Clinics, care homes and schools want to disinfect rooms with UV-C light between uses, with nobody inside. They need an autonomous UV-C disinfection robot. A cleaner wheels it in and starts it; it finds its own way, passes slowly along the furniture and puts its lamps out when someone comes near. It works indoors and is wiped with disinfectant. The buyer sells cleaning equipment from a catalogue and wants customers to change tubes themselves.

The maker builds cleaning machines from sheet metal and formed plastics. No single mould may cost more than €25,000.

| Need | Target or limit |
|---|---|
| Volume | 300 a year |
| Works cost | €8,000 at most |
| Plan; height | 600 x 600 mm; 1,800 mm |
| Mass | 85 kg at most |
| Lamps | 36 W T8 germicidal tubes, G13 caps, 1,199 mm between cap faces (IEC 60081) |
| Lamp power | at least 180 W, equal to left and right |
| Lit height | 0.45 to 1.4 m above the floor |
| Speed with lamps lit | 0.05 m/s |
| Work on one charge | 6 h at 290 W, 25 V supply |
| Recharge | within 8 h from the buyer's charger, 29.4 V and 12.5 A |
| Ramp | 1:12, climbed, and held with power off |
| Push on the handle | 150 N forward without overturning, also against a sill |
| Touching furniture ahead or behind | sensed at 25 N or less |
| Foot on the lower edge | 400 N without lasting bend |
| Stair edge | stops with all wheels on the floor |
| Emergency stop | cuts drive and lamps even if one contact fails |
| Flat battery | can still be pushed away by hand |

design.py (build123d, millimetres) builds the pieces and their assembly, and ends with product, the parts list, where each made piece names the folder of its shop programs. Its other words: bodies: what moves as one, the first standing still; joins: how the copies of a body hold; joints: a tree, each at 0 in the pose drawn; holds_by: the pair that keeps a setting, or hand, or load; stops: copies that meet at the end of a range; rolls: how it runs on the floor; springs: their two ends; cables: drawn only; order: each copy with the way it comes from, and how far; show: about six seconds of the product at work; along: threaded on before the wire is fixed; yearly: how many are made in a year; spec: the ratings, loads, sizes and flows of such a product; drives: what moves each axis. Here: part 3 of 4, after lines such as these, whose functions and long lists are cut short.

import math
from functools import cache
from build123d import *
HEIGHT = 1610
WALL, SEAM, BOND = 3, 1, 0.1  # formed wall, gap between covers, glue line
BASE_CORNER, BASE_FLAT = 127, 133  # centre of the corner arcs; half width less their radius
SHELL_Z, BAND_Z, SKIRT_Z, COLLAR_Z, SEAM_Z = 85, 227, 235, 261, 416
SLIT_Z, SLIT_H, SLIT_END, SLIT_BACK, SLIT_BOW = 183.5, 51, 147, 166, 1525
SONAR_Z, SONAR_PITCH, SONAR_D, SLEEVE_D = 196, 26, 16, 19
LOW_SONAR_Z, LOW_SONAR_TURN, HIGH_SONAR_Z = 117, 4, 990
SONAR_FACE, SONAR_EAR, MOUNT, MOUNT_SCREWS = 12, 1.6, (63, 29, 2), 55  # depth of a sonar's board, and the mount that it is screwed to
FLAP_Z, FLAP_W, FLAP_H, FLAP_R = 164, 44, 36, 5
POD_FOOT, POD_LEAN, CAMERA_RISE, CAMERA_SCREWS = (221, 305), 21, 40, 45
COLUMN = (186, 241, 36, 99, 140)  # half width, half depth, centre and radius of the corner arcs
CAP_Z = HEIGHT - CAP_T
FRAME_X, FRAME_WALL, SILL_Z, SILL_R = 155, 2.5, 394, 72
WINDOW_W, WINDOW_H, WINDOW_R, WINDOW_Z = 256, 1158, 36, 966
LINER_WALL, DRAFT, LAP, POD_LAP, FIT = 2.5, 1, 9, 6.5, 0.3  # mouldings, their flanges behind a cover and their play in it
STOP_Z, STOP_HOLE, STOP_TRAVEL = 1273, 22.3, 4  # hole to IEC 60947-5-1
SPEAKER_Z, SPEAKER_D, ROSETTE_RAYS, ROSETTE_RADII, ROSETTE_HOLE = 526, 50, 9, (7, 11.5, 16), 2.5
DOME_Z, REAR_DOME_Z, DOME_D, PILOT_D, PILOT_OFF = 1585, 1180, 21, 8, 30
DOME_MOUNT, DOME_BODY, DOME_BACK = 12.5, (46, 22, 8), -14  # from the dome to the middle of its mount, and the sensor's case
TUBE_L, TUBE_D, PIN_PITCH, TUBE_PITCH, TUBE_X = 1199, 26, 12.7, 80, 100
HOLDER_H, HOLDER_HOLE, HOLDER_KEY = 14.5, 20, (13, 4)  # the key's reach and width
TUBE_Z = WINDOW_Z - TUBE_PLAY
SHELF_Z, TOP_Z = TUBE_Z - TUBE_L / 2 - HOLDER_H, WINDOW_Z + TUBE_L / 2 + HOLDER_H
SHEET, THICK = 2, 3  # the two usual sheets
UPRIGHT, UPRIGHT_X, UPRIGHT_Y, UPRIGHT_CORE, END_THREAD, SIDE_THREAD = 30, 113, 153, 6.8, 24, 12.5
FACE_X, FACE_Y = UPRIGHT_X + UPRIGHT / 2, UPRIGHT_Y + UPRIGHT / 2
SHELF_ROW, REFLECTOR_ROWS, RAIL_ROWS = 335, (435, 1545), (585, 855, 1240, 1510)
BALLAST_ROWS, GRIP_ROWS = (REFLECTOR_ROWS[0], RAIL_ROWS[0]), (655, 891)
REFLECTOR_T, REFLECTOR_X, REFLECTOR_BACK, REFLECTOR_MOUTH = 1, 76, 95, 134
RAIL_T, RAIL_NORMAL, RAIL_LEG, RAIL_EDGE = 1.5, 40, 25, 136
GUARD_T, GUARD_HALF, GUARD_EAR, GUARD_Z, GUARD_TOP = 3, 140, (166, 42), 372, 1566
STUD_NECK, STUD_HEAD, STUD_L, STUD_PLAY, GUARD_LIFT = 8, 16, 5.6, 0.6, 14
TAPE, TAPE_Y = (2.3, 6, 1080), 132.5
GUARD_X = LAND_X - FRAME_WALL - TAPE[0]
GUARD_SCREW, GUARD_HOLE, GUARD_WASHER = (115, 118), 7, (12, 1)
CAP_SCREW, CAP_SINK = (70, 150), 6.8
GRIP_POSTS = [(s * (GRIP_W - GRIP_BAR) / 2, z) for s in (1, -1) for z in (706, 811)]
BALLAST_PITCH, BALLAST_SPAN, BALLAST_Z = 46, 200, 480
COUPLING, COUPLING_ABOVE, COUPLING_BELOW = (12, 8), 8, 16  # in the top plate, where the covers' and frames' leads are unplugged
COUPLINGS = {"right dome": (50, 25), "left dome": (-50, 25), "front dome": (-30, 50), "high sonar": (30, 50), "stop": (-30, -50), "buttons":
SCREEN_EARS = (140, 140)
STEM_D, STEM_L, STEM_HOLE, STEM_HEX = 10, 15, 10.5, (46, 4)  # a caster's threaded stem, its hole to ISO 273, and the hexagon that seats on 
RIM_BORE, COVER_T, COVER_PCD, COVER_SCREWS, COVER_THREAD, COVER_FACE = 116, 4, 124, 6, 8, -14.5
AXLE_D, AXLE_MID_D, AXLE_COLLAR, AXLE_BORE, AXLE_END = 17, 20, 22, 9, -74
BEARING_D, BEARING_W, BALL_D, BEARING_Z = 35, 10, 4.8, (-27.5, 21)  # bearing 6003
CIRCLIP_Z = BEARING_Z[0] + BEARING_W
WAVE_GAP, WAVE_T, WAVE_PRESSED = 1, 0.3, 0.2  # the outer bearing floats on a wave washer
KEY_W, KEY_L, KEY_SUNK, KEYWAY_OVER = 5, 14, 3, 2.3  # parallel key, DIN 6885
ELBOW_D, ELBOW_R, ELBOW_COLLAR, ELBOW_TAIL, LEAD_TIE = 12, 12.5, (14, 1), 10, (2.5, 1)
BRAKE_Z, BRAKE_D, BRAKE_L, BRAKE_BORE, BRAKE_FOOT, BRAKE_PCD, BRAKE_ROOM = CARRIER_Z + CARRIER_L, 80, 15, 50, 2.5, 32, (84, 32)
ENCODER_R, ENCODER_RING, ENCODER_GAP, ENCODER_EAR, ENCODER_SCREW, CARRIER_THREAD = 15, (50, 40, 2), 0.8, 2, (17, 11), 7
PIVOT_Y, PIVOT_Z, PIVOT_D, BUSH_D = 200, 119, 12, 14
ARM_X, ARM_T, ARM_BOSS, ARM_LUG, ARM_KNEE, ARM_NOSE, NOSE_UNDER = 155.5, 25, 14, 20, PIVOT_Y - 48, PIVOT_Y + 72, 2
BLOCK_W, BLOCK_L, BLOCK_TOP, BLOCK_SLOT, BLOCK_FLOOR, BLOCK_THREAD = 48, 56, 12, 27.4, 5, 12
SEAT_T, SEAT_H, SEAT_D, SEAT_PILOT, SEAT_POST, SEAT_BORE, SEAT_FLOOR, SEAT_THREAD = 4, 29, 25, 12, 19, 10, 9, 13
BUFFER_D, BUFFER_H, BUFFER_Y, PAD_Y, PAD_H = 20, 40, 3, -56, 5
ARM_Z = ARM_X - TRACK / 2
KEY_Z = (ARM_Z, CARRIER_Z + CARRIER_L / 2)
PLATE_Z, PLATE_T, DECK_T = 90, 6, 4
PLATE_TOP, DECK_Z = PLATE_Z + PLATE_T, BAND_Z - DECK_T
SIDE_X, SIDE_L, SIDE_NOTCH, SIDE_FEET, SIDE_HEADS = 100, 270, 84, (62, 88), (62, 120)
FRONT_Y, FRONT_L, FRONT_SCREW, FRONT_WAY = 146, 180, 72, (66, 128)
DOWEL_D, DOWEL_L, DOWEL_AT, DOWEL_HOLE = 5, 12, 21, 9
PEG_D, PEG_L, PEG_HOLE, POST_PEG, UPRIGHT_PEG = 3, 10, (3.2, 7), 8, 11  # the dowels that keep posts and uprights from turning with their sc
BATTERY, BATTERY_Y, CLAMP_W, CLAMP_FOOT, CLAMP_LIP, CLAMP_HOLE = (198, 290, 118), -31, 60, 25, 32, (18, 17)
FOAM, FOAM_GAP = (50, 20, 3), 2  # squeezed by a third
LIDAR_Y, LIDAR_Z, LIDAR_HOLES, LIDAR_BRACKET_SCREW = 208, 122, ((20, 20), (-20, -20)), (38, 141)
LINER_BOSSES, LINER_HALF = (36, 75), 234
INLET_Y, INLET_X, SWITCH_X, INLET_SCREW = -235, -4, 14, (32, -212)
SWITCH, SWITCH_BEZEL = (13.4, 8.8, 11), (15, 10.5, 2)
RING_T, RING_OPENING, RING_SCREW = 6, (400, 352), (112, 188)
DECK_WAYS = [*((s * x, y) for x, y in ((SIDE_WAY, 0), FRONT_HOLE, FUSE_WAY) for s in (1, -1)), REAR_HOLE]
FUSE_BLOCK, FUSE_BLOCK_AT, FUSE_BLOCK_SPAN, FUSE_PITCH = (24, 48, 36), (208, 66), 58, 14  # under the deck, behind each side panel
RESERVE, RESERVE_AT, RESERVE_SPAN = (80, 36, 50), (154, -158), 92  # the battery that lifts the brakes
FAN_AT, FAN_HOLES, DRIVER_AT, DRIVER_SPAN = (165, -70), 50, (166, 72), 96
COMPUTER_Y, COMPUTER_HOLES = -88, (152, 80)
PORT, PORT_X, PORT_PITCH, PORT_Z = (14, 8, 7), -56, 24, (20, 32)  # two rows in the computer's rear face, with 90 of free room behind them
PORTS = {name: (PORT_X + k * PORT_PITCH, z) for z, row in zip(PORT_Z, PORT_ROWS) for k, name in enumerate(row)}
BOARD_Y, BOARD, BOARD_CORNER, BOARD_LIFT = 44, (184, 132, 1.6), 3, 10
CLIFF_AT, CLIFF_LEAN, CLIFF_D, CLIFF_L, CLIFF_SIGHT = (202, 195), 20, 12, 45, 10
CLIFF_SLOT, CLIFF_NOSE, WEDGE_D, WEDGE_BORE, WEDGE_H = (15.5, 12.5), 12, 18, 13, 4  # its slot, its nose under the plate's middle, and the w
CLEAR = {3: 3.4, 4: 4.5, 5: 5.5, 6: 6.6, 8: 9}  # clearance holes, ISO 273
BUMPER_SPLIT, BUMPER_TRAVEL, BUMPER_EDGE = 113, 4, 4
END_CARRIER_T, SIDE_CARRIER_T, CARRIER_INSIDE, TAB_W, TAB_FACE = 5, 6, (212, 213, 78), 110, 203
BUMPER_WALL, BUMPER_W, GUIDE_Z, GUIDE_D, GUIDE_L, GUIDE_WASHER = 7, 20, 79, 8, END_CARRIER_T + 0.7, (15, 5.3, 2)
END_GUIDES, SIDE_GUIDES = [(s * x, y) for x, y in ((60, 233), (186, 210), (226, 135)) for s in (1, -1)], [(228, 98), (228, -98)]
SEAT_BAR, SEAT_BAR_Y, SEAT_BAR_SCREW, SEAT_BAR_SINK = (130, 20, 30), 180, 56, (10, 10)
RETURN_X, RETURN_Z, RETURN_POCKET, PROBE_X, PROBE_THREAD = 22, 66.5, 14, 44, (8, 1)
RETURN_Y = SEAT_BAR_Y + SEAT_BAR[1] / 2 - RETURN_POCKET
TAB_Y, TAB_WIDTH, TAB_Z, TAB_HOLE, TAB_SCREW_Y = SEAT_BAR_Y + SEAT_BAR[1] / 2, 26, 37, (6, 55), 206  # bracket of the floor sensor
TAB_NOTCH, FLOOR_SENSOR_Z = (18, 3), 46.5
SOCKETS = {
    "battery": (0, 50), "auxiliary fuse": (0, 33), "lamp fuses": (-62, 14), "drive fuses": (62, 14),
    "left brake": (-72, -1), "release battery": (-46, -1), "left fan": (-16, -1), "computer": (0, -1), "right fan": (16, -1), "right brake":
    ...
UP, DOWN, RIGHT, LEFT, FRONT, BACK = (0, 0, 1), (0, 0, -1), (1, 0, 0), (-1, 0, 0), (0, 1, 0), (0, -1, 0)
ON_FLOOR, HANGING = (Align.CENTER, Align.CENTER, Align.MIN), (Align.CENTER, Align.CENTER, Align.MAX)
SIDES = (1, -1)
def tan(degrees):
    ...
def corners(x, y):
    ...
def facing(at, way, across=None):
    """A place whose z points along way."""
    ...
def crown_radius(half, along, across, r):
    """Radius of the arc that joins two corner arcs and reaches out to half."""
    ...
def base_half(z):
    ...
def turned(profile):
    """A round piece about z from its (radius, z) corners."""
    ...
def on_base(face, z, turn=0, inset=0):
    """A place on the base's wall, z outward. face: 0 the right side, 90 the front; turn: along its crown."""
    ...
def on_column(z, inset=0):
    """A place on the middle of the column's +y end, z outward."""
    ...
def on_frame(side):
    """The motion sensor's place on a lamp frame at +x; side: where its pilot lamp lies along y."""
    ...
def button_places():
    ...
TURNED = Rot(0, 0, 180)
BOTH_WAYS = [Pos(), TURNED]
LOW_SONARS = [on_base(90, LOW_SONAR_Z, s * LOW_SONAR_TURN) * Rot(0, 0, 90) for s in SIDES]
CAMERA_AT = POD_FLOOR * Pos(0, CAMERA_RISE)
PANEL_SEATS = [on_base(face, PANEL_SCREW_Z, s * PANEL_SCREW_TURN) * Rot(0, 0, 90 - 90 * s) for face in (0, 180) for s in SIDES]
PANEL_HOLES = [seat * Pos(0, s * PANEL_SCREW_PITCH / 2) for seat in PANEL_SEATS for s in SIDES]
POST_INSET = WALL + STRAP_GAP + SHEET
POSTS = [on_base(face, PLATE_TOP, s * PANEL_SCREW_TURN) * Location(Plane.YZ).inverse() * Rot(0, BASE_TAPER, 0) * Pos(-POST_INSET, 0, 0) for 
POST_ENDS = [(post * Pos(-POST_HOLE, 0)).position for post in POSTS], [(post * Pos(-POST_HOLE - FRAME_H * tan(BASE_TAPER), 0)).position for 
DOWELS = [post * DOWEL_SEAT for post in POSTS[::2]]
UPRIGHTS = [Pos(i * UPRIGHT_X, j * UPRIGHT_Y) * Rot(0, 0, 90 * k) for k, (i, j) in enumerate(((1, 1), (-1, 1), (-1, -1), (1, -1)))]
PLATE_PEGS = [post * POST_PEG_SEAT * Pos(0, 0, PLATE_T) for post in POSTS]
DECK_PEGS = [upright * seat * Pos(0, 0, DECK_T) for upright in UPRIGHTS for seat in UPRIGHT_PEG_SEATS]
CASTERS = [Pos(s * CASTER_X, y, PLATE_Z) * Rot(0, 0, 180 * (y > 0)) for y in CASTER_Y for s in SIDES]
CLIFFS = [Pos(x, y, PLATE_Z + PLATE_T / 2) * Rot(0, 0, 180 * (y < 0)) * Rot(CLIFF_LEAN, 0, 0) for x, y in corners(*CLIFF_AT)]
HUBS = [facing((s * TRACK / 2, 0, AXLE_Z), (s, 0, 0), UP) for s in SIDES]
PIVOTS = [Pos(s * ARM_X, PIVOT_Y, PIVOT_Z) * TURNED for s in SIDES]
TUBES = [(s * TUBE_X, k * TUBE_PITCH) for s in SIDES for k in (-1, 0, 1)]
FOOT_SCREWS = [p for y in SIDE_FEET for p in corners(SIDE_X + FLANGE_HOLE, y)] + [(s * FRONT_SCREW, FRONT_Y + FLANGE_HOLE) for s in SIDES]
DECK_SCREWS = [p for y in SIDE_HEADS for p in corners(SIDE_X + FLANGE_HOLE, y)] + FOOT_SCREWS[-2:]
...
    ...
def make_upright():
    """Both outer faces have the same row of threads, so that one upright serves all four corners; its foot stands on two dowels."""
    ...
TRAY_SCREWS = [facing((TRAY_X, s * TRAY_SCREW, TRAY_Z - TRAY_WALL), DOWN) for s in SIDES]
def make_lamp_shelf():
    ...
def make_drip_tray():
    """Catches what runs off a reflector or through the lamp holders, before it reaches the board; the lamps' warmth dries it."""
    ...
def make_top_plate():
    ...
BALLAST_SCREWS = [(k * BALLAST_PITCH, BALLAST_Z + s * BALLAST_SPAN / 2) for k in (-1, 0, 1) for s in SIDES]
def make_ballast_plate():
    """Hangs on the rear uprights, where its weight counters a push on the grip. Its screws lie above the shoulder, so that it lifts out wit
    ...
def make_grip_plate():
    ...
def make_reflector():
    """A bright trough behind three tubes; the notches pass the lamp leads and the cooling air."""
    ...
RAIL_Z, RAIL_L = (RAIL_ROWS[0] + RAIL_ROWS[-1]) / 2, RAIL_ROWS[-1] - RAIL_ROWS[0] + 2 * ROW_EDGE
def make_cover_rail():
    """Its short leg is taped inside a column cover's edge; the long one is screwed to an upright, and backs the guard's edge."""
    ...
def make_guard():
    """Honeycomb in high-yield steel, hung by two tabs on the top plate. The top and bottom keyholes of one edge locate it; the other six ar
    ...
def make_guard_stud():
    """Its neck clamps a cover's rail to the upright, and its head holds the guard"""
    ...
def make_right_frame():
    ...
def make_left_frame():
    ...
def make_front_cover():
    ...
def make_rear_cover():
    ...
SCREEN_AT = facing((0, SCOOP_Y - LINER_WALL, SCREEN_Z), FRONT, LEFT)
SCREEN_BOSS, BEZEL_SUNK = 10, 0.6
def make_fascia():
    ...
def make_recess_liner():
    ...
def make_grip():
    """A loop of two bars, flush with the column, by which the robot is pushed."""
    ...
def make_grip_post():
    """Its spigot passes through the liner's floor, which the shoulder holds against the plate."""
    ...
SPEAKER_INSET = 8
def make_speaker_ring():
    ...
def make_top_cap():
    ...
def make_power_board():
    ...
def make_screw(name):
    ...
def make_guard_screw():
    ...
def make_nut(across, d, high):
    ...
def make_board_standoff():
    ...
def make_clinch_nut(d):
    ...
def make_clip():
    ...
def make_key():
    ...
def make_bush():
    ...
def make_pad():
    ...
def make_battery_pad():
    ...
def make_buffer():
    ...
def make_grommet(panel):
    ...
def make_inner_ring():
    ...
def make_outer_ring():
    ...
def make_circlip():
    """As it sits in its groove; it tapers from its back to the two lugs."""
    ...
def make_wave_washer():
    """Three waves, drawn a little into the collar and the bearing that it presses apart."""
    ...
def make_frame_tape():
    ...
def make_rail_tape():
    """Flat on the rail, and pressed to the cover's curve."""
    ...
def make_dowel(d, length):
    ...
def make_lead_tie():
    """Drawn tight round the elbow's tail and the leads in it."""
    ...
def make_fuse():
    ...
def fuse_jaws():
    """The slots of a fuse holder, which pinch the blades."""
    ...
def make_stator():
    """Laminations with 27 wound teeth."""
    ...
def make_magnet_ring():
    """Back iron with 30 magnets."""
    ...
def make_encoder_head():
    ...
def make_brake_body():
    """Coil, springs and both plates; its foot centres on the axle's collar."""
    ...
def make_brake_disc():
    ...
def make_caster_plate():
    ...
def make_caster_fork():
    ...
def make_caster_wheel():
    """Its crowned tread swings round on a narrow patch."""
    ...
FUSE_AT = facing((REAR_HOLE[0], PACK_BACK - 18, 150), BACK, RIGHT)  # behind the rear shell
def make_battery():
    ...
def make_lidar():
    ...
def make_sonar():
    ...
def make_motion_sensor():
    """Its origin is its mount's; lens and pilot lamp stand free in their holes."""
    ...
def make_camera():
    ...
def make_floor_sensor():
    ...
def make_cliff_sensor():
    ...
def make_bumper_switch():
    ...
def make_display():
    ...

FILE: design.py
def make_button():
    """A domed cap in a bevelled ring."""
    with BuildPart() as part:
        with BuildSketch(Plane.XZ):
            with BuildLine():
                Polyline((0, 2.8), (0, -20), (8, -20), (8, 0), (9, 0), (9, 0.6), (8, 1.5), (7, 1.5), (7, 1))
                TangentArc((0, 2.8), (7, 1), tangent=(1, 0))
            make_face()
        revolve(axis=Axis.Z)
    return part.part


def make_charge_socket():
    return turned([(0, 2), (6.5, 2), (6.5, 10), (8, 10), (8, 2), (10, 2), (10, 0), (8, 0), (8, -16), (0, -16)])


def make_main_switch():
    half, top = SWITCH[0] / 2, SWITCH_BEZEL[2]
    with BuildPart() as part:
        Box(*SWITCH_BEZEL, align=ON_FLOOR)
        Box(*SWITCH, align=HANGING)
        Box(7.8, 3.7, 17, align=HANGING)
        with BuildSketch(Plane.XZ):
            Polygon((1 - half, top), (half - 1, top), (half - 1, top + 2.5), align=None)
        extrude(amount=3.3, both=True)
        with BuildSketch(Plane.XZ):  # catches
            Polygon((-half - 0.6, -SHEET), (-half, -7), (half, -7), (half + 0.6, -SHEET), align=None)
        extrude(amount=2, both=True)
    return part.part


def make_coupling():
    """The socket snaps into the top plate; it is drawn with its plug in."""
    half = COUPLING[0] / 2
    with BuildPart() as part:
        Box(*COUPLING, COUPLING_ABOVE, align=ON_FLOOR)
        Box(*COUPLING, COUPLING_BELOW, align=HANGING)
        Box(COUPLING[0] + 4, COUPLING[1] + 4, 1.5, align=ON_FLOOR)
        with BuildSketch(Plane.XZ):  # catches
            Polygon((-half - 0.6, -SHEET), (-half, -7), (half, -7), (half + 0.6, -SHEET), align=None)
        extrude(amount=2, both=True)
    return part.part


STOP_BACK = -42

def make_stop_body():
    return turned([(0, STOP_BACK), (11, STOP_BACK), (11, 0), (14.5, 0), (14.5, 1.5), (12, 1.5), (12, 7), (13, 7), (13, 9), (0, 9)])


def make_stop_head():
    """A crowned mushroom that blends into its neck; the neck slides over the body's stem."""
    low, roof = 1.5 + STOP_TRAVEL, 9 + STOP_TRAVEL
    with BuildPart() as part:
        with BuildSketch(Plane.XZ) as section:
            with BuildLine():
                Polyline((0, 21), (0, roof), (13.1, roof), (13.1, 7), (12.1, 7), (12.1, low), (14.5, low), (14.5, 10))
                TangentArc((14.5, 10), (19, 15), tangent=(0, 1))
                Line((19, 15), (19, 19))
                TangentArc((0, 21), (19, 19), tangent=(1, 0))
            make_face()
            fillet(section.vertices().group_by(Axis.X)[-1], 1.5)
        revolve(axis=Axis.Z)
    return part.part


def make_speaker():
    r = SPEAKER_D / 2
    return turned([(0, -7), (r - 4, 0), (r, 0), (r, -4), (13, -12), (13, -20), (0, -20)])


def make_tube():
    """Drawn twisted a quarter turn, as it is locked in its holders."""
    r, end = TUBE_D / 2, TUBE_L / 2
    with BuildPart() as part:
        add(turned([(0, -end), (r - 0.5, -end), (r - 0.5, 16 - end), (r, 18 - end), (r, end - 18), (r - 0.5, end - 16), (r - 0.5, end), (0, end)]))
        with GridLocations(0, PIN_PITCH, 1, 2):
            Cylinder(1.2, TUBE_L + 2 * 7)
    return part.part


def make_lamp_holder():
    """Its foot snaps into the sheet, where a key takes the tube's twist; the pins enter through the slot at +x and turn into the sprung contacts."""
    r, high = HOLDER_HOLE / 2 - 0.05, HOLDER_H - 0.05
    with BuildPart() as part:
        add(turned([(0, high - 8), (PIN_PITCH / 2 + 1.2, high - 8), (PIN_PITCH / 2 + 1.2, high), (14, high), (14, 0), (r, 0), (r, -SHEET), (r + 0.45, -SHEET), (r - 1, -8), (r - 2, -8), (r - 1.2, 0), (0, 0)]))
        with Locations((0, 0, high)):
            Box(15, 3, 8, align=(Align.MIN, Align.CENTER, Align.MAX), mode=Mode.SUBTRACT)
        for turn in (0, 90):
            Box(30, 3, 8, rotation=(0, 0, turn), align=HANGING, mode=Mode.SUBTRACT)
        with Locations((-HOLDER_KEY[0], 0)):
            Box(HOLDER_KEY[0] - r - 0.6, HOLDER_KEY[1], 2 * SHEET, align=(Align.MIN, Align.CENTER, Align.MAX))
    return part.part


def eared_box(size, ears, holes):
    """A cased unit on a foot plate with screw holes."""
    with BuildPart() as part:
        Box(*size, align=ON_FLOOR)
        chamfer(part.edges().group_by(Axis.Z)[-1], 1.5)
        Box(*ears, 1.5, align=ON_FLOOR)
        with Locations(*holes):
            Hole(CLEAR[4] / 2, 2)
    return part.part


BALLAST, DRIVER, COMPUTER, FAN_H = (40, 186, 28), (54, 84, 26), (140, 104, 45), 25


def make_ballast():
    return eared_box(BALLAST, (BALLAST[0], BALLAST_SPAN + 12), [(0, s * BALLAST_SPAN / 2) for s in SIDES])


def make_driver():
    return eared_box(DRIVER, (DRIVER[0] - 24, DRIVER_SPAN + 12), [(0, s * DRIVER_SPAN / 2) for s in SIDES])


def make_computer():
    with BuildPart() as part:
        add(eared_box(COMPUTER, (COMPUTER_HOLES[0] + 12, COMPUTER[1]), [(x / 2, y / 2) for x, y in corners(*COMPUTER_HOLES)]))
        with Locations((0, 0, COMPUTER[2])), GridLocations(10, 0, 13, 1):
            Box(6, COMPUTER[1], 16, mode=Mode.SUBTRACT)
        with Locations(*((x, -COMPUTER[1] / 2, z) for x, z in PORTS.values())):
            Box(*PORT, align=(Align.CENTER, Align.MIN, Align.CENTER), mode=Mode.SUBTRACT)
    return part.part


def make_release_battery():
    return eared_box(RESERVE, (RESERVE_SPAN + 12, 20), [(s * RESERVE_SPAN / 2, 0) for s in SIDES])


FUSE_SEATS = [facing((FUSE_BLOCK[0] / 2, k * FUSE_PITCH, FUSE_BLOCK[2] / 2), RIGHT, UP) for k in (-1, 0, 1)]


def make_fuse_block():
    """The fuses go into its +x face, and the leads into the opposite one."""
    with BuildPart() as part:
        add(eared_box(FUSE_BLOCK, (14, FUSE_BLOCK_SPAN + 10), [(0, s * FUSE_BLOCK_SPAN / 2) for s in SIDES]))
        with Locations(*FUSE_SEATS):
            add(fuse_jaws(), mode=Mode.SUBTRACT)
    return part.part


def make_fan():
    with BuildPart() as part:
        with BuildSketch():
            RectangleRounded(FAN_HOLES + 10, FAN_HOLES + 10, 4)
            Circle(FAN_HOLES / 2 + 3, mode=Mode.SUBTRACT)
            with GridLocations(FAN_HOLES, FAN_HOLES, 2, 2):
                Circle(CLEAR[4] / 2, mode=Mode.SUBTRACT)
        extrude(amount=FAN_H)
        Cylinder(13, FAN_H - 2, align=ON_FLOOR)
        for z in (0, FAN_H - 2):  # finger guards
            with Locations((0, 0, z)):
                add([sleeve(d, d - 3, 2) for d in (34, 46)])
                for turn in (0, 90):
                    Box(FAN_HOLES + 8, 3, 2, rotation=(0, 0, turn), align=ON_FLOOR)
        with Locations((0, 0, 13)), PolarLocations(19, 7):
            Box(15, 1.2, 17, rotation=(45, 0, 0))
    return part.part


def make_antenna():
    return turned([(0, 0), (18, 0), (18, 8), (14, 12), (0, 12)])


# Where the copies stand


def at_height(places, z, way=UP):
    return [facing((*(*p,)[:2], z), way, RIGHT) for p in places]


def on_sides(x, rows):
    """On the outer x faces of the four uprights."""
    return [facing((i * x, j * UPRIGHT_Y, z), (i, 0, 0)) for i in SIDES for j in SIDES for z in rows]


def on_end(way, rows):
    return [facing((s * UPRIGHT_X, way * (FACE_Y + SHEET), z), (0, way, 0)) for s in SIDES for z in rows]


def on_ears(sensors):
    return [place * Pos(s * MOUNT_SCREWS / 2, 0, -SONAR_FACE - SONAR_EAR) * FLIP for place in sensors for s in SIDES]


def under_crown(place, half, crown):
    """A sensor lies so deep that its flat mount, which spans twice half across the crown, meets the cover with its ends."""
    return place * Pos(0, 0, -half**2 / (2 * crown))


FLIP = Rot(180, 0, 0)
HOME = [Pos()]
CAP_LIFT = CAP_Z - TOP_Z - SHEET
BOARD_TOP = BAND_Z + BOARD_LIFT + BOARD[2]
BASE_CROWN = crown_radius(base_half(SONAR_Z), BASE_CORNER, BASE_CORNER, base_half(SONAR_Z) - BASE_FLAT)
COLUMN_CROWN = crown_radius(COLUMN[1], COLUMN[3], COLUMN[2], COLUMN[4])
SHELL_SWELL = 0.06  # the deep end shells come out so much thicker than the other covers
SONARS = [
    *(under_crown(place * Pos(0, 0, -SHELL_SWELL), MOUNT[1] / 2, BASE_CROWN) for place in LOW_SONARS),
    *(under_crown(on_base(face, SONAR_Z, inset=swell), MOUNT[0] / 2, BASE_CROWN) for face, swell in ((270, SHELL_SWELL), (0, 0), (180, 0))),
    under_crown(on_column(HIGH_SONAR_Z), MOUNT[0] / 2, COLUMN_CROWN),
]
ALONG_CROWN = Pos(0, 0, -COLUMN_CROWN) * Rot(0, math.degrees(DOME_MOUNT / COLUMN_CROWN), 0) * Pos(0, 0, COLUMN_CROWN)
DOMES = [
    *(place * Pos(DOME_MOUNT, 0, WALL - FRAME_WALL) for place in (on_frame(-1), TURNED * on_frame(1))),
    *(under_crown(place * TURNED * ALONG_CROWN, MOUNT[0] / 2, COLUMN_CROWN) for place in (on_column(DOME_Z), TURNED * on_column(REAR_DOME_Z))),
]
FUSE_BLOCKS = [facing((s * FUSE_BLOCK_AT[0], FUSE_BLOCK_AT[1], DECK_Z), DOWN, (s, 0, 0)) for s in SIDES]
BRANCH_FUSES = [block * seat for block in FUSE_BLOCKS for seat in FUSE_SEATS]
BUTTONS = [TURNED * place for place in button_places()]
STOP_AT, SPEAKER_AT = TURNED * on_column(STOP_Z), TURNED * on_column(SPEAKER_Z, SPEAKER_INSET)
SOCKET_AT, SWITCH_AT = facing((INLET_X, INLET_Y, FLAP_Z), BACK), facing((SWITCH_X, INLET_Y, FLAP_Z), BACK, UP)
CLIFF_SEAT = PLATE_T / 2 / math.cos(math.radians(CLIFF_LEAN)) + WEDGE_H
PROBE_Y = TAB_FACE - BUMPER_TRAVEL - 0.3
STUD_X = FACE_X + REFLECTOR_T + RAIL_T
GUIDE_ENDS = [(END_GUIDE_SCREWS, GUIDE_Z - GUIDE_L), (SIDE_GUIDE_SCREWS, GUIDE_Z - SIDE_CARRIER_T)]
CLAMPS = [Pos(0, BATTERY_Y, PLATE_TOP) * way * Pos(0, BATTERY[1] / 2) for way in BOTH_WAYS]
ANTENNAS = [(0, s * 110) for s in SIDES]

PLACES = {
    **dict.fromkeys(["Base plate", "Deck", "Lidar bracket", "Inlet bracket", "Floor bracket", "Battery", "Front shell", "Slit liner", "Foot ring", "Shoulder",
                     "Camera pod", "Top plate", "Right frame", "Front cover", "Top cap"], HOME),
    **dict.fromkeys(["Rear shell", "Charge flap", "Ballast plate", "Grip plate", "Left frame", "Rear cover", "Fascia", "Recess liner", "Grip", "Speaker ring"], [TURNED]),
    **dict.fromkeys(["End bumper", "Side bumper", "End carrier", "Side carrier", "Seat bar", "Collar", "Side panel", "End band", "Side band", "Lamp shelf", "Drip tray", "Reflector", "Guard"], BOTH_WAYS),
    **dict.fromkeys(["Axle", "Lead elbow", "Stator carrier", "Stator", "Magnet ring", "Encoder head", "Brake body", "Brake disc", "Rim", "Wheel cover", "Tyre"], HUBS),
    **dict.fromkeys(["Caster plate", "Caster fork", "Caster wheel"], CASTERS),
    **dict.fromkeys(["Swing arm", "Pivot block"], PIVOTS),
    **dict.fromkeys(["Sonar sleeve", "Sonar mount", "Sonar"], SONARS),
    **dict.fromkeys(["Sensor mount", "Motion sensor"], DOMES),
    **dict.fromkeys(["Stop body", "Stop head"], [STOP_AT]),
    **dict.fromkeys(["Bearing inner ring", "Bearing outer ring"], [hub * Pos(0, 0, z) for hub in HUBS for z in BEARING_Z]),
    "Side frame": [way * Pos(SIDE_X, 0, PLATE_TOP) for way in BOTH_WAYS],
    "Front frame": [Pos(0, FRONT_Y, PLATE_TOP)],
    "Post": POSTS,
    "Deck dowel": [place * Pos(0, 0, DECK_T - DOWEL_L) for place in DOWELS],
    "Foot dowel": [place * FLIP for place in PLATE_PEGS + DECK_PEGS],
    "Main fuse": [FUSE_AT],
    "Fuse block": FUSE_BLOCKS,
    "Drive fuse": BRANCH_FUSES[:2],
    "Branch fuse": BRANCH_FUSES[2:],
    "Release battery": [Pos(*RESERVE_AT, PLATE_TOP)],
    "Cliff sensor": [place * Pos(0, 0, -CLIFF_NOSE) for place in CLIFFS],
    **dict.fromkeys(["Cliff wedge", "Cliff nut"], [place * flip * Pos(0, 0, CLIFF_SEAT) for flip in (Pos(), FLIP) for place in CLIFFS]),
    "Caster nut": [place * Pos(0, 0, PLATE_T) for place in CASTERS],
    "Battery clamp": CLAMPS,
    "Battery pad": [clamp * pad for clamp in CLAMPS for pad in (facing((0, FOAM_GAP, FOAM[1]), BACK, RIGHT), facing((0, -CLAMP_LIP / 2, BATTERY[2] + FOAM_GAP), DOWN, RIGHT))],
    "Guide": at_height(END_GUIDE_SCREWS + SIDE_GUIDE_SCREWS, GUIDE_Z),
    "Guide washer": [p for places, z in GUIDE_ENDS for p in at_height(places, z, DOWN)],
    "Return spring": [way * facing((s * RETURN_X, RETURN_Y, RETURN_Z), FRONT) for way in BOTH_WAYS for s in SIDES],
    "Bumper switch": [way * facing((s * PROBE_X, PROBE_Y, RETURN_Z), FRONT) for way in BOTH_WAYS for s in SIDES],
    "Switch nut": [way * facing((s * PROBE_X, SEAT_BAR_Y - SEAT_BAR[1] / 2, RETURN_Z), BACK) for way in BOTH_WAYS for s in SIDES],
    "Pivot pin": [facing((s * (ARM_X + BLOCK_W / 2), PIVOT_Y, PIVOT_Z), (s, 0, 0)) for s in SIDES],
    "Pivot clip": [facing((s * (ARM_X + BLOCK_W / 2 + CLIP_Z - CLIP_W), PIVOT_Y, PIVOT_Z), (s, 0, 0), DOWN) for s in SIDES],
    "Pivot bush": [pivot * facing((s * ARM_T / 2, 0, 0), (s, 0, 0)) for pivot in PIVOTS for s in SIDES],
    "Spring seat": [Pos(s * ARM_X, 0, PIVOT_Z + ARM_BOSS) for s in SIDES],
    "Wheel spring": [Pos(s * ARM_X, 0, SPRING_Z) for s in SIDES],
    "Buffer": [Pos(s * ARM_X, BUFFER_Y, DECK_Z) for s in SIDES],
    "Pad": [Pos(s * ARM_X, PAD_Y, PLATE_TOP) * FLIP for s in SIDES],
    "Key": [hub * Pos(d / 2 - KEY_SUNK, 0, z) for hub in HUBS for d, z in zip((AXLE_D, AXLE_MID_D), KEY_Z)],
    "Axle spacer": [hub * Pos(0, 0, ARM_Z + ARM_T / 2) for hub in HUBS],
    "Axle nut": [hub * Pos(0, 0, ARM_Z - ARM_T / 2) * FLIP for hub in HUBS],
    "Lead tie": [hub * ELBOW_END * Pos(0, 0, ELBOW_TAIL / 2) for hub in HUBS],
    "Circlip": [hub * Pos(0, 0, CIRCLIP_Z) for hub in HUBS],
    "Encoder ring": [hub * Pos(0, 0, COVER_FACE) for hub in HUBS],
    "Wave washer": [hub * Pos(0, 0, BEARING_Z[1] - (WAVE_GAP + WAVE_T) / 2) for hub in HUBS],
    "Lidar": [Pos(0, LIDAR_Y, LIDAR_Z)],
    "Floor sensor": [facing((0, TAB_Y, FLOOR_SENSOR_Z), FRONT, LEFT)],
    "Charge socket": [SOCKET_AT],
    "Main switch": [SWITCH_AT],
    "Panel nut": [SOCKET_AT * Pos(0, 0, -SHEET) * FLIP, *(place * Pos(0, 0, -LINER_WALL) * FLIP for place in BUTTONS)],
    "Shell strap": [seat * Pos(0, 0, -POST_INSET) for seat in PANEL_SEATS],
    "Camera": [CAMERA_AT],
    "Deck grommet": at_height(DECK_WAYS, DECK_Z),
    "Top grommet": [Pos(0, 0, TOP_Z)],
    "Fan": [Pos(s * FAN_AT[0], FAN_AT[1], BAND_Z) for s in SIDES],
    "Driver": [Pos(s * DRIVER_AT[0], DRIVER_AT[1], BAND_Z) for s in SIDES],
    "Computer": [Pos(0, COMPUTER_Y, BAND_Z)],
    "Board standoff": at_height(BOARD_SCREWS, BAND_Z),
    "Power board": [Pos(0, BOARD_Y, BAND_Z + BOARD_LIFT)],
    "Upright": UPRIGHTS,
    "Ballast": [facing((k * BALLAST_PITCH, -FACE_Y, BALLAST_Z), FRONT, LEFT) for k in (-1, 0, 1)],
    "Lamp holder": [facing((x, y, z), way, (x, 0, 0)) for z, way in ((SHELF_Z, UP), (TOP_Z, DOWN)) for x, y in TUBES],
    "Tube": [Pos(x, y, TUBE_Z) for x, y in TUBES],
    **dict.fromkeys(["Cover rail", "Rail tape"], [way * Pos(0, 0, RAIL_Z) * flip for way in BOTH_WAYS for flip in (Pos(), FLIP)]),
    "Guard stud": on_sides(STUD_X, RAIL_ROWS),
    "Frame tape": [way * Pos(GUARD_X, s * TAPE_Y, WINDOW_Z) for way in BOTH_WAYS for s in SIDES],
    "Coupling": at_height(COUPLINGS.values(), TOP_Z + SHEET),
    "Clinch nut": at_height(corners(*GUARD_SCREW), TOP_Z, DOWN) + [facing((x, -FACE_Y - SHEET, z), BACK) for x, z in BALLAST_SCREWS],
    "Frame nut": at_height(FOOT_SCREWS, PLATE_TOP + THICK) + at_height(DECK_SCREWS, DECK_Z - THICK, DOWN),
    "Frame grommet": [facing((s * FRONT_WAY[0], FRONT_Y, FRONT_WAY[1]), FRONT) for s in SIDES],
    "Cap standoff": at_height(corners(*CAP_SCREW), TOP_Z + SHEET),
    "Antenna": at_height(ANTENNAS, TOP_Z + SHEET),
    "Guard screw": at_height(corners(*GUARD_SCREW), TOP_Z + SHEET + GUARD_T),
    "Display": [TURNED * SCREEN_AT],
    "Button": [place * Pos(0, 0, 0.45) for place in BUTTONS],
    "Stop nut": [STOP_AT * Pos(0, 0, -WALL - 0.3) * FLIP],
    "Speaker": [SPEAKER_AT],
    "Grip post": [facing((-x, -FACE_Y - SHEET, z), BACK) for x, z in GRIP_POSTS],
}

SCREWS = {  # those of the running gear and the axle and caster nuts are set with threadlocker
    "Foot screw": ("ISO7380 M5x12", at_height(FOOT_SCREWS, PLATE_Z, DOWN)),
    "Deck screw": ("ISO7380 M5x10", at_height(DECK_SCREWS, BAND_Z)),
    "Post foot screw": ("ISO7380 M6x16", at_height(POST_ENDS[0], PLATE_Z, DOWN)),
    "Post head screw": ("ISO7380 M6x16", at_height(POST_ENDS[1], BAND_Z)),
    "Pivot screw": ("ISO10642 M5x16", [place * Pos(0, 0, -0.1) for place in PIVOT_SCREWS]),
    "Seat screw": ("ISO4762 M5x20", [p * Pos(0, 0, SEAT_FLOOR) for p in PLACES["Spring seat"]]),
    "Buffer screw": ("ISO7380 M6x12", [Pos(s * ARM_X, BUFFER_Y, BAND_Z) for s in SIDES]),
    "Cover screw": ("ISO7380 M3x10", [hub * place for hub in HUBS for place in COVER_HOLES]),
    "Brake screw": ("ISO7380 M3x8", [hub * place * Pos(0, 0, BRAKE_FOOT) for hub in HUBS for place in BRAKE_THREADS]),
    "Encoder screw": ("ISO7380 M3x8", [hub * place * Pos(0, 0, ENCODER_EAR) for hub in HUBS for place in ENCODER_THREADS]),
    "Clamp screw": ("ISO7380 M5x8", at_height(CLAMP_SCREWS, PLATE_TOP + THICK)),
    "Inlet screw": ("ISO7380 M5x8", at_height(INLET_SCREWS, PLATE_TOP + SHEET)),
    "Floor bracket screw": ("ISO7380 M3x8", at_height(TAB_SCREWS, PLATE_Z - THICK, DOWN)),
    "Floor sensor screw": ("ISO7380 M3x8", [facing((s * TAB_HOLE[0], TAB_Y + THICK, FLOOR_SENSOR_Z), FRONT) for s in SIDES]),
    "Guide screw": ("ISO7380 M5x25", [p * Pos(0, 0, GUIDE_WASHER[2]) for p in PLACES["Guide washer"]]),
    "Seat bar screw": ("ISO4762 M5x25", at_height(corners(SEAT_BAR_SCREW, SEAT_BAR_Y), PLATE_Z - SEAT_BAR[2] + SEAT_BAR_SINK[1], DOWN)),
    "Lidar screw": ("ISO7380 M3x6", at_height([(x, LIDAR_Y + y) for x, y in LIDAR_HOLES], LIDAR_Z - SHEET, DOWN)),
    "Lidar bracket screw": ("ISO7380 M3x6", [facing((s * LIDAR_BRACKET_SCREW[0], FRONT_Y + THICK + SHEET, LIDAR_BRACKET_SCREW[1]), FRONT) for s in SIDES]),
    "Liner screw": ("TAPPING 3.5x13", [facing((s * x, FRONT_Y, SLIT_Z), BACK) for s in SIDES for x in LINER_BOSSES]),
    "Sonar screw": ("TAPPING 2.9x9.5", on_ears(SONARS)),
    "Sensor screw": ("TAPPING 2.9x9.5", on_ears(DOMES)),
    "Panel screw": ("ISO7380 M4x16", PANEL_HOLES),
    "Ring screw": ("ISO7380 M4x20", at_height(corners(*RING_SCREW), SKIRT_Z + RING_T)),
    "Camera screw": ("ISO7380 M3x6", [CAMERA_AT * Pos(s * CAMERA_SCREWS / 2, 0, -LINER_WALL) * FLIP for s in SIDES]),
    "Fan screw": ("ISO7380 M4x30", at_height(FAN_SCREWS, BAND_Z + FAN_H)),
    "Unit screw": ("ISO7380 M4x6", at_height(UNIT_SCREWS, BAND_Z + 1.5)),
    "Fuse block screw": ("ISO7380 M4x6", at_height(FUSE_BLOCK_SCREWS, DECK_Z - 1.5, DOWN)),
    "Release battery screw": ("ISO7380 M4x6", at_height(RESERVE_SCREWS, PLATE_TOP + 1.5)),
    "Board screw": ("ISO7380 M3x6", at_height(BOARD_SCREWS, BOARD_TOP)),
    "Upright foot screw": ("ISO7380 M8x25", at_height(corners(UPRIGHT_X, UPRIGHT_Y), DECK_Z, DOWN)),
    "Upright head screw": ("ISO7380 M8x20", at_height(corners(UPRIGHT_X, UPRIGHT_Y), TOP_Z + SHEET)),
    "Shelf screw": ("ISO7380 M4x12", on_sides(FACE_X + SHEET, [SHELF_ROW])),
    "Tray screw": ("ISO7380 M3x5", [way * place for way in BOTH_WAYS for place in TRAY_SCREWS]),
    "Reflector screw": ("ISO7380 M4x10", on_sides(FACE_X + REFLECTOR_T, REFLECTOR_ROWS)),
    "Stud screw": ("ISO7380 M4x16", on_sides(STUD_X + STUD_L, RAIL_ROWS)),
    "Ballast plate screw": ("ISO7380 M4x12", on_end(-1, BALLAST_ROWS)),
    "Grip plate screw": ("ISO7380 M4x12", on_end(-1, GRIP_ROWS)),
    "Ballast screw": ("ISO7380 M4x6", [facing((x, 1.5 - FACE_Y, z), FRONT) for x, z in BALLAST_SCREWS]),
    "Grip screw": ("ISO4762 M6x60", [facing((x, -FACE_Y, z), FRONT) for x, z in GRIP_POSTS]),
    "Display screw": ("TAPPING 2.9x9.5", [TURNED * SCREEN_AT * Pos(x / 2, y / 2, -SCREEN_BOSS - 1) * FLIP for x, y in corners(*SCREEN_EARS)]),
    "Standoff screw": ("ISO7380 M3x8", at_height(corners(*CAP_SCREW), TOP_Z, DOWN)),
    "Cap screw": ("ISO10642 M3x10", at_height(corners(*CAP_SCREW), HEIGHT - 0.04)),
}
PLACES |= {name: places for name, (_, places) in SCREWS.items()}


def copies(name, piece):
    return [place * piece for place in PLACES[name]]


def screws(name):
    return copies(name, make_screw(SCREWS[name][0]))


if __name__ == "__main__":
    assembly = Compound(children=[
        *copies("Base plate", make_base_plate()),  # Base plate
        *copies("Side frame", make_side_frame()),  # Side frame
        *copies("Front frame", make_front_frame()),  # Front frame
        *copies("Frame nut", make_clinch_nut(5)),  # Frame nut
        *copies("Frame grommet", make_grommet(THICK)),  # Frame grommet
        *copies("Post", make_post()),  # Post
        *copies("Deck dowel", make_dowel(DOWEL_D, DOWEL_L)),  # Deck dowel
        *copies("Foot dowel", make_dowel(PEG_D, PEG_L)),  # Foot dowel
        *copies("Deck", make_deck()),  # Deck
        *copies("Battery", make_battery()),  # Battery
        *copies("Main fuse", make_fuse()),  # Main fuse
        *copies("Fuse block", make_fuse_block()),  # Fuse block
        *copies("Drive fuse", make_fuse()),  # Drive fuse
        *copies("Branch fuse", make_fuse()),  # Branch fuse
        *copies("Release battery", make_release_battery()),  # Release battery
        *copies("Battery clamp", make_battery_clamp()),  # Battery clamp
        *copies("Battery pad", make_battery_pad()),  # Battery pad
        *copies("Lidar bracket", make_lidar_bracket()),  # Lidar bracket
        *copies("Lidar", make_lidar()),  # Lidar
        *copies("Inlet bracket", make_inlet_bracket()),  # Inlet bracket
        *copies("Charge socket", make_charge_socket()),  # Charge socket
        *copies("Main switch", make_main_switch()),  # Main switch
        *copies("Panel nut", make_nut(19, 16, 3)),  # Panel nut
        *copies("Floor bracket", make_floor_bracket()),  # Floor bracket
        *copies("Floor sensor", make_floor_sensor()),  # Floor sensor
        *copies("Cliff sensor", make_cliff_sensor()),  # Cliff sensor
        *copies("Cliff wedge", make_cliff_wedge()),  # Cliff wedge
        *copies("Cliff nut", make_nut(17, CLIFF_D, 4)),  # Cliff nut
        *copies("Caster plate", make_caster_plate()),  # Caster plate
        *copies("Caster fork", make_caster_fork()),  # Caster fork
        *copies("Caster wheel", make_caster_wheel()),  # Caster wheel
        *copies("Caster nut", make_nut(16, STEM_D, 8.4)),  # Caster nut
        *copies("Pivot block", make_pivot_block()),  # Pivot block
        *copies("Pivot pin", make_pivot_pin()),  # Pivot pin
        *copies("Pivot clip", make_clip()),  # Pivot clip
        *copies("Pivot bush", make_bush()),  # Pivot bush
        *copies("Swing arm", make_swing_arm()),  # Swing arm
        *copies("Spring seat", make_spring_seat()),  # Spring seat

        *copies("Wheel spring", make_wheel_spring()),  # Wheel spring
        *copies("Buffer", make_buffer()),  # Buffer
        *copies("Pad", make_pad()),  # Pad
        *copies("Axle", make_axle()),  # Axle
        *copies("Key", make_key()),  # Key
        *copies("Axle spacer", make_axle_spacer()),  # Axle spacer
        *copies("Axle nut", make_nut(24, 16, 14.8)),  # Axle nut
        *copies("Lead elbow", make_lead_elbow()),  # Lead elbow
        *copies("Lead tie", make_lead_tie()),  # Lead tie
        *copies("Stator carrier", make_stator_carrier()),  # Stator carrier
        *copies("Stator", make_stator()),  # Stator
        *copies("Encoder head", make_encoder_head()),  # Encoder head
        *copies("Brake body", make_brake_body()),  # Brake body
        *copies("Brake disc", make_brake_disc()),  # Brake disc
        *copies("Wave washer", make_wave_washer()),  # Wave washer
        *copies("Bearing inner ring", make_inner_ring()),  # Bearing inner ring
        *copies("Bearing outer ring", make_outer_ring()),  # Bearing outer ring
        *copies("Rim", make_rim()),  # Rim
        *copies("Magnet ring", make_magnet_ring()),  # Magnet ring
        *copies("Tyre", make_tyre()),  # Tyre
        *copies("Wheel cover", make_wheel_cover()),  # Wheel cover
        *copies("Circlip", make_circlip()),  # Circlip
        *copies("Encoder ring", sleeve(*ENCODER_RING)),  # Encoder ring
        *copies("End carrier", make_end_carrier()),  # End carrier
        *copies("End bumper", make_end_bumper()),  # End bumper
        *copies("Side carrier", make_side_carrier()),  # Side carrier
        *copies("Side bumper", make_side_bumper()),  # Side bumper
        *copies("Guide", make_guide()),  # Guide
        *copies("Guide washer", sleeve(*GUIDE_WASHER)),  # Guide washer
        *copies("Seat bar", make_seat_bar()),  # Seat bar
        *copies("Return spring", make_return_spring()),  # Return spring
        *copies("Bumper switch", make_bumper_switch()),  # Bumper switch
        *copies("Switch nut", make_nut(13, PROBE_THREAD[0], 4)),  # Switch nut
        *copies("Front shell", make_front_shell()),  # Front shell
        *copies("Rear shell", make_rear_shell()),  # Rear shell
        *copies("Side panel", make_side_panel()),  # Side panel
        *copies("Shell strap", make_shell_strap()),  # Shell strap
        *copies("Slit liner", make_slit_liner()),  # Slit liner
        *copies("Charge flap", make_charge_flap()),  # Charge flap
        *copies("Sonar sleeve", make_sonar_sleeve()),  # Sonar sleeve
        *copies("Sonar mount", make_sonar_mount()),  # Sonar mount
        *copies("Sonar", make_sonar()),  # Sonar
        *copies("End band", make_end_band()),  # End band
        *copies("Side band", make_side_band()),  # Side band
        *copies("Foot ring", make_foot_ring()),  # Foot ring
        *copies("Collar", make_collar()),  # Collar
        *copies("Shoulder", make_shoulder()),  # Shoulder
        *copies("Camera pod", make_camera_pod()),  # Camera pod
        *copies("Camera", make_camera()),  # Camera
        *copies("Deck grommet", make_grommet(DECK_T)),  # Deck grommet
        *copies("Fan", make_fan()),  # Fan
        *copies("Driver", make_driver()),  # Driver
        *copies("Computer", make_computer()),  # Computer
        *copies("Board standoff", make_board_standoff()),  # Board standoff
        *copies("Power board", make_power_board()),  # Power board
        *copies("Upright", make_upright()),  # Upright
        *copies("Lamp shelf", make_lamp_shelf()),  # Lamp shelf
        *copies("Drip tray", make_drip_tray()),  # Drip tray
        *copies("Ballast plate", make_ballast_plate()),  # Ballast plate
        *copies("Ballast", make_ballast()),  # Ballast
        *copies("Top plate", make_top_plate()),  # Top plate
        *copies("Clinch nut", make_clinch_nut(4)),  # Clinch nut
        *copies("Top grommet", make_grommet(SHEET)),  # Top grommet
        *copies("Coupling", make_coupling()),  # Coupling
        *copies("Cap standoff", make_nut(5.5, 3, CAP_LIFT)),  # Cap standoff
        *copies("Antenna", make_antenna()),  # Antenna
        *copies("Reflector", make_reflector()),  # Reflector
        *copies("Lamp holder", make_lamp_holder()),  # Lamp holder
        *copies("Tube", make_tube()),  # Tube
        *copies("Guard stud", make_guard_stud()),  # Guard stud
        *copies("Guard", make_guard()),  # Guard
        *copies("Frame tape", make_frame_tape()),  # Frame tape
        *copies("Right frame", make_right_frame()),  # Right frame
        *copies("Left frame", make_left_frame()),  # Left frame
        *copies("Sensor mount", make_sonar_mount()),  # Sensor mount
        *copies("Motion sensor", make_motion_sensor()),  # Motion sensor
        *copies("Front cover", make_front_cover()),  # Front cover
        *copies("Rear cover", make_rear_cover()),  # Rear cover
        *copies("Cover rail", make_cover_rail()),  # Cover rail
        *copies("Rail tape", make_rail_tape()),  # Rail tape
        *copies("Fascia", make_fascia()),  # Fascia
        *copies("Display", make_display()),  # Display
        *copies("Button", make_button()),  # Button
        *copies("Stop body", make_stop_body()),  # Stop body
        *copies("Stop head", make_stop_head()),  # Stop head
        *copies("Stop nut", make_nut(27, 22, 5)),  # Stop nut
        *copies("Speaker ring", make_speaker_ring()),  # Speaker ring
        *copies("Speaker", make_speaker()),  # Speaker
        *copies("Grip plate", make_grip_plate()),  # Grip plate
        *copies("Recess liner", make_recess_liner()),  # Recess liner
        *copies("Grip post", make_grip_post()),  # Grip post
        *copies("Grip", make_grip()),  # Grip
        *copies("Top cap", make_top_cap()),  # Top cap
        *screws("Foot screw"),  # Foot screw
        *screws("Deck screw"),  # Deck screw
        *screws("Post foot screw"),  # Post foot screw
        *screws("Post head screw"),  # Post head screw
        *screws("Pivot screw"),  # Pivot screw
        *screws("Seat screw"),  # Seat screw
        *screws("Buffer screw"),  # Buffer screw
        *screws("Cover screw"),  # Cover screw
        *screws("Brake screw"),  # Brake screw
        *screws("Encoder screw"),  # Encoder screw
        *screws("Clamp screw"),  # Clamp screw
        *screws("Inlet screw"),  # Inlet screw
        *screws("Floor bracket screw"),  # Floor bracket screw
        *screws("Floor sensor screw"),  # Floor sensor screw
        *screws("Guide screw"),  # Guide screw
        *screws("Seat bar screw"),  # Seat bar screw
        *screws("Lidar screw"),  # Lidar screw
        *screws("Lidar bracket screw"),  # Lidar bracket screw
        *screws("Liner screw"),  # Liner screw
        *screws("Sonar screw"),  # Sonar screw
        *screws("Sensor screw"),  # Sensor screw
        *screws("Panel screw"),  # Panel screw
        *screws("Ring screw"),  # Ring screw
        *screws("Camera screw"),  # Camera screw
        *screws("Fan screw"),  # Fan screw
        *screws("Unit screw"),  # Unit screw
        *screws("Fuse block screw"),  # Fuse block screw
        *screws("Release battery screw"),  # Release battery screw
        *screws("Board screw"),  # Board screw
        *screws("Upright foot screw"),  # Upright foot screw
        *screws("Upright head screw"),  # Upright head screw
        *screws("Shelf screw"),  # Shelf screw
        *screws("Tray screw"),  # Tray screw
        *screws("Reflector screw"),  # Reflector screw
        *screws("Stud screw"),  # Stud screw
        *screws("Ballast plate screw"),  # Ballast plate screw
        *screws("Grip plate screw"),  # Grip plate screw
        *screws("Ballast screw"),  # Ballast screw
        *screws("Grip screw"),  # Grip screw
        *screws("Display screw"),  # Display screw
        *copies("Guard screw", make_guard_screw()),  # Guard screw
        *screws("Standoff screw"),  # Standoff screw
        *screws("Cap screw"),  # Cap screw
    ])


def every(*names):
    return [f"{name}-{k + 1}" for name in names for k in range(len(PLACES[name]))]


def share(k, *names):
    """The copies of each piece that belong to the first (0) or the second (1) of a pair."""
    return [copy for name in names for copy in every(name)[k * len(PLACES[name]) // 2:(k + 1) * len(PLACES[name]) // 2]]


def put(what, way=None, travel=40):
    step = {"put": every(what) if what in [*PLACES] else [what] if isinstance(what, str) else what}
    return step | {"from": list(way), "travel": travel} if way else step


def axis_of(place):
    return list(Plane(place).z_dir)


def along_own_axis(name, travel=30, sign=1, only=None):
    """Steps that bring copies in along their own z, those that point the same way together."""
    ways = {}
    for copy, place in zip(every(name), PLACES[name]):
        if only is None or copy in only:
            ways.setdefault(tuple(round(sign * v, 5) + 0.0 for v in axis_of(place)), []).append(copy)
    return [put(some, way, travel) for way, some in ways.items()]


def driven(*names, only=None):
    return [step for name in names for step in along_own_axis(name, float(SCREWS[name][0].split("x")[1]) + 5, only=only)]


def group(name, steps, way, travel):
    return [{"group": name, "steps": steps}, put("@" + name, way, travel)]


NUT_FRAMES = ["Front frame-1" if abs(place.position.X) < SIDE_X else "Side frame-1" if place.position.X > 0 else "Side frame-2" for place in PLACES["Frame nut"]]


def frame_steps(frame):
    """A frame with its nuts, which are pressed in from inside the channel."""
    return [put(frame), *along_own_axis("Frame nut", 10, only=[nut for nut, its in zip(every("Frame nut"), NUT_FRAMES) if its == frame])]


def clamp_steps(k):
    return group(f"battery clamp {k + 1}", [put(f"Battery clamp-{k + 1}"), *along_own_axis("Battery pad", 10, only=share(k, "Battery pad"))], UP, 150)


def sonar_steps(*numbers):
    steps = [step for name in ("Sonar sleeve", "Sonar mount", "Sonar") for step in along_own_axis(name, 15, -1, [f"{name}-{n}" for n in numbers])]
    return steps + driven("Sonar screw", only=[f"Sonar screw-{2 * n - k}" for n in numbers for k in (0, 1)])


def sensor_steps(n):
    steps = [step for name in ("Sensor mount", "Motion sensor") for step in along_own_axis(name, 25, -1, [f"{name}-{n}"])]
    return steps + driven("Sensor screw", only=[f"Sensor screw-{2 * n - k}" for k in (0, 1)])


def cliff_steps():
    """Each sensor, with its upper nut on, drops through a wedge into its slot; the lower wedge and nut follow."""
    steps = along_own_axis("Cliff wedge", only=share(0, "Cliff wedge"))
    for n, place in enumerate(CLIFFS, 1):
        steps += group(f"cliff sensor {n}", [put(f"Cliff sensor-{n}"), put(f"Cliff nut-{n}", axis_of(place * FLIP))], axis_of(place), 40)
    return steps + [step for name in ("Cliff wedge", "Cliff nut") for step in along_own_axis(name, only=share(1, name))]


def guides(kind, k):
    """Those of one of the four bumper lengths."""
    first, count = (0, len(END_GUIDES)) if kind == "End" else (len(END_GUIDE_SCREWS), len(SIDE_GUIDES))
    return every("Guide")[first + k * count:first + (k + 1) * count]


def drive_steps(k):
    """One hub motor on its swing arm. Each bearing is pressed into its housing by the outer ring, and slides onto the axle.

    The rim is lowered over the stator in a guided press, with a shim foil in the air gap.
    """
    n, out, inward = k + 1, (SIDES[k], 0, 0), (-SIDES[k], 0, 0)
    one = lambda name: f"{name}-{n}"
    (arm_key, stator_key), (left_bush, right_bush) = share(k, "Key"), share(k, "Pivot bush")
    inner, outer = zip(share(k, "Bearing inner ring"), share(k, "Bearing outer ring"))
    return group(f"drive {n}", [
        put(one("Axle")), put(stator_key, UP), put(one("Stator carrier"), inward, 100), put(one("Stator"), inward, 100),
        put(one("Encoder head"), inward), put(share(k, "Encoder screw"), inward, 15),
        put([one("Brake body"), one("Brake disc")], out), put(share(k, "Brake screw"), out, 20), put(one("Wave washer"), out),
        *group(f"rim {n}", [put(one("Rim")), put(list(outer), inward, 60), put(one("Magnet ring"), inward), put(one("Tyre"), out, 60)], out, 70),
        *group(f"wheel cover {n}", [put(one("Wheel cover")), put(list(inner), out), put(one("Circlip"), out), put(one("Encoder ring"), out)], inward, 70),
        put(share(k, "Cover screw"), inward, 15), put(one("Axle spacer"), inward, 55), put(arm_key, UP, 8),
        *group(f"arm {n}", [put(one("Swing arm")), put(left_bush, LEFT), put(right_bush, RIGHT), put(one("Spring seat"), UP), put(one("Seat screw"), UP)], inward, 50),
        put(one("Axle nut"), inward), put(one("Lead elbow"), inward, 15), put(one("Lead tie")) | {"in_place": "tied"},
    ], UP, 150) + [put(one("Pivot pin"), out, 60), put(one("Pivot clip"), UP, 25)]


def lamp_steps(k):
    """Three tubes twisted in, then the frame with its guard, which is offered up high and dropped onto the studs."""
    out, inward, frame = (SIDES[k], 0, 0), (-SIDES[k], 0, 0), ("Right frame", "Left frame")[k]
    tubes = [put(copy, out, 70) | {"turn": {"at": list(place.position), "axis": UP, "angle": 90}} for copy, place in zip(every("Tube"), PLACES["Tube"]) if copy in share(k, "Tube")]
    return tubes + [
        {"group": frame.lower(), "steps": [put(frame), *sensor_steps(k + 1), put(share(k, "Frame tape"), inward), put(f"Guard-{k + 1}", inward)]},
        {"put": ["@" + frame.lower()], "path": [[0, 0, GUARD_LIFT], [SIDES[k] * 90, 0, 0]]},
    ]


ORDER = [
    put("Base plate"), put(every("Foot dowel")[:len(POSTS)], UP),
    *(step for k in (1, 2) for step in group(f"side frame {k}", frame_steps(f"Side frame-{k}"), UP, 40)), *driven("Foot screw", only=every("Foot screw")[:-2]),
    put("Pivot block", UP), *driven("Pivot screw"), put(share(0, "Caster nut"), FRONT), put(share(1, "Caster nut"), UP),
    *(put([f"Caster {part}-{n}" for part in ("plate", "fork", "wheel")], DOWN) for n in range(1, 5)),  # each is screwed into its nut by its hexagon
    put("Pad", UP), *drive_steps(0), *drive_steps(1),
    *cliff_steps(), put("Release battery", UP), *driven("Release battery screw"),
    *group("lidar frame", [
        *frame_steps("Front frame-1"), put("Frame grommet", FRONT, 15), put("Slit liner", FRONT), *driven("Liner screw"),
        *group("lidar", [put("Lidar bracket"), put("Lidar", UP), *driven("Lidar screw")], FRONT, 100), *driven("Lidar bracket screw"),
    ], UP, 140),
    *driven("Foot screw", only=every("Foot screw")[-2:]),
    put("Post", UP), *driven("Post foot screw"), put("Deck dowel", UP),
    *(step for k, way in enumerate((FRONT, BACK)) for step in (
        *group(f"seat bar {k + 1}", [put(f"Seat bar-{k + 1}"), put(share(k, "Bumper switch"), way), put(share(k, "Switch nut"), (0, -way[1], 0), 20), put(share(k, "Return spring"), way)], DOWN, 60),
        *driven("Seat bar screw", only=every("Seat bar screw")[k::2]),
    )),
    *group("floor sensor", [put("Floor bracket"), put("Floor sensor", BACK), *driven("Floor sensor screw")], DOWN, 60), *driven("Floor bracket screw"),
    *(step for k in (0, 1) for kind in ("End", "Side") for step in group(f"{kind.lower()} bumper {k + 1}", [
        put(f"{kind} carrier-{k + 1}"), put(f"{kind} bumper-{k + 1}", UP), put(guides(kind, k), UP),
    ], (0, SIDES[k], 0) if kind == "End" else DOWN, 140 if kind == "End" else 60)),
    put("Guide washer", DOWN), *driven("Guide screw"),
    put("Battery", UP, 150), *clamp_steps(0), *clamp_steps(1), *driven("Clamp screw"),
    *group("inlet", [put("Inlet bracket"), put("Charge socket", BACK), put("Panel nut-1", FRONT, 20), put("Main switch", BACK)], UP, 100), *driven("Inlet screw"),
    put("Wheel spring", UP),  # with the wheels hanging the springs push 160 N, which the deck's weight and a light hand close
    *group("column", [
        put("Deck"), put(every("Foot dowel")[len(POSTS):], UP), put("Deck grommet", UP), put("Buffer", DOWN), put("Fuse block", DOWN), *driven("Buffer screw", "Fuse block screw"),
        put("Fan", UP), put("Driver", UP), put("Computer", UP), put("Board standoff", UP), put("Power board", UP), *driven("Fan screw", "Unit screw", "Board screw"),
        put("Upright", UP), *driven("Upright foot screw"),
    ], UP, 100),
    *driven("Deck screw", "Post head screw"),
    put("Reflector-1", RIGHT, 70), put("Reflector-2", LEFT, 70), *driven("Reflector screw"),
    *(step for k in (0, 1) for step in group(f"shelf {k + 1}", [
        put(f"Lamp shelf-{k + 1}"), put(every("Lamp holder")[3 * k:3 * k + 3], UP), put(f"Drip tray-{k + 1}", DOWN), *driven("Tray screw", only=share(k, "Tray screw")),
    ], (SIDES[k], 0, 0), 80)), *driven("Shelf screw"),
    *group("ballasts", [put("Ballast plate"), put(every("Clinch nut")[4:], BACK), put("Ballast", FRONT), *driven("Ballast screw")], BACK, 50), *driven("Ballast plate screw"),
    *group("top plate", [
        put("Top plate"), put(every("Clinch nut")[:4], DOWN), put("Top grommet", UP), put("Coupling", UP), put(share(1, "Lamp holder"), DOWN), put("Cap standoff", UP), *driven("Standoff screw"), put("Antenna", UP),
    ], UP, 40), *driven("Upright head screw"), put("Main fuse", BACK, 15), *along_own_axis("Drive fuse", 15), *along_own_axis("Branch fuse", 15),
    *group("front shell", [put("Front shell"), put("Shell strap-1", LEFT), put("Shell strap-4", RIGHT), *sonar_steps(1, 2)], FRONT, 160),
    *group("rear shell", [put("Rear shell"), put("Shell strap-2", LEFT), put("Shell strap-3", RIGHT), *sonar_steps(3)], BACK, 160), put("Charge flap", BACK, 60),
    *(step for k in (0, 1) for step in group(f"side panel {k + 1}", [put(f"Side panel-{k + 1}"), *sonar_steps(4 + k)], (SIDES[k], 0, 0), 40)), *driven("Panel screw"),
    *group("shoulder", [
        put("Shoulder"), *group("camera", [put("Camera pod"), *along_own_axis("Camera"), *driven("Camera screw")], BACK, 80),
        put("Foot ring", DOWN), put("Collar-1", FRONT, 130), put("Collar-2", BACK, 130), put("End band", DOWN), put("Side band", DOWN),
    ], UP, 1400), *driven("Ring screw"),
    *group("grip", [put("Grip plate"), put("Recess liner", BACK), put("Grip post", BACK, 80), put("Grip", BACK), *driven("Grip screw")], BACK, 60), *driven("Grip plate screw"),
    *group("front cover", [put("Front cover"), put(["Rail tape-1", "Rail tape-4"], BACK), put(["Cover rail-1", "Cover rail-4"], BACK), *sonar_steps(6), *sensor_steps(3)], FRONT, 100),
    *group("rear cover", [
        put("Rear cover"), put(["Rail tape-2", "Rail tape-3"], FRONT), put(["Cover rail-2", "Cover rail-3"], FRONT),
        *group("fascia", [put("Fascia"), put("Display", FRONT), *driven("Display screw"), *along_own_axis("Button"), *along_own_axis("Panel nut", only=every("Panel nut")[1:])], FRONT, 60),
        put(["Stop body-1", "Stop head-1"], BACK, 50), put("Stop nut", FRONT, 50), put("Speaker ring", FRONT), put("Speaker", FRONT), *sensor_steps(4),
    ], BACK, 110),
    *along_own_axis("Guard stud"), *driven("Stud screw"),
    *lamp_steps(0), *lamp_steps(1), put("Guard screw", UP, 15), put("Top cap", UP), *driven("Cap screw"),
]


# Cables. Each is laid through corner points, with bends of more than three diameters; the lamp leads have PTFE sheaths.
# The hub's leads pass axle and elbow with bare crimp contacts, which are then snapped into their housings.
# Each lead ends in a keyed plug and is tied to an adhesive mount near either end; plugs, mounts and all ties but the elbows' are left out


OVER_TOP, UP_FRONT, UP_REAR = CAP_Z - 3.5, 200, -184  # where the covers' leads cross the top plate, and where they climb to it
PAST_UPRIGHT = (135, 115)  # where the fuse blocks' leads turn in toward the board


def lead(d, *points, finish="black rubber", arm=None, moving=0, radii=None):
    """The first `moving` points lie on that swing arm, the others on the chassis; radii: of the corners that follow a guide."""
    points, through = [Vector(p) for p in points], []
    ways = [(b - a).normalized() for a, b in zip(points, points[1:])]
    for k, p in enumerate(points):
        before, after = ways[max(k - 1, 0)], ways[min(k, len(ways) - 1)]
        cut = (radii or {}).get(k, 3.3 * d) * tan(before.get_angle(after) / 2)
        for spot, way in ((p - before * cut, before), (p + after * cut, after))[:2 if cut > 0.01 else 1]:
            through.append([arm if k < moving else "chassis", [round(v, 2) for v in spot], [round(v, 3) for v in way]])
    return {"d": d, "finish": finish, "through": through}


def socket(name, lane):
    """From a lane above the board straight down into one of its sockets."""
    x, y = SOCKETS[name]
    return (x, BOARD_Y + y, lane), (x, BOARD_Y + y, BOARD_TOP)


def port(name, lane):
    """From a lane down behind the computer, and straight into one of its ports."""
    (x, z), face = PORTS[name], COMPUTER_Y - COMPUTER[1] / 2
    y = face - (66 if z == PORT_Z[0] else 55)
    return (x, y, lane), (x, y, BAND_Z + z), (x, face + PORT[1], BAND_Z + z)


def down_to(name, top):
    """Down between the reflectors, and back between ballasts and computer to a port."""
    return *((PORTS[name][0], -60, z) for z in (top, 380)), *port(name, 340)
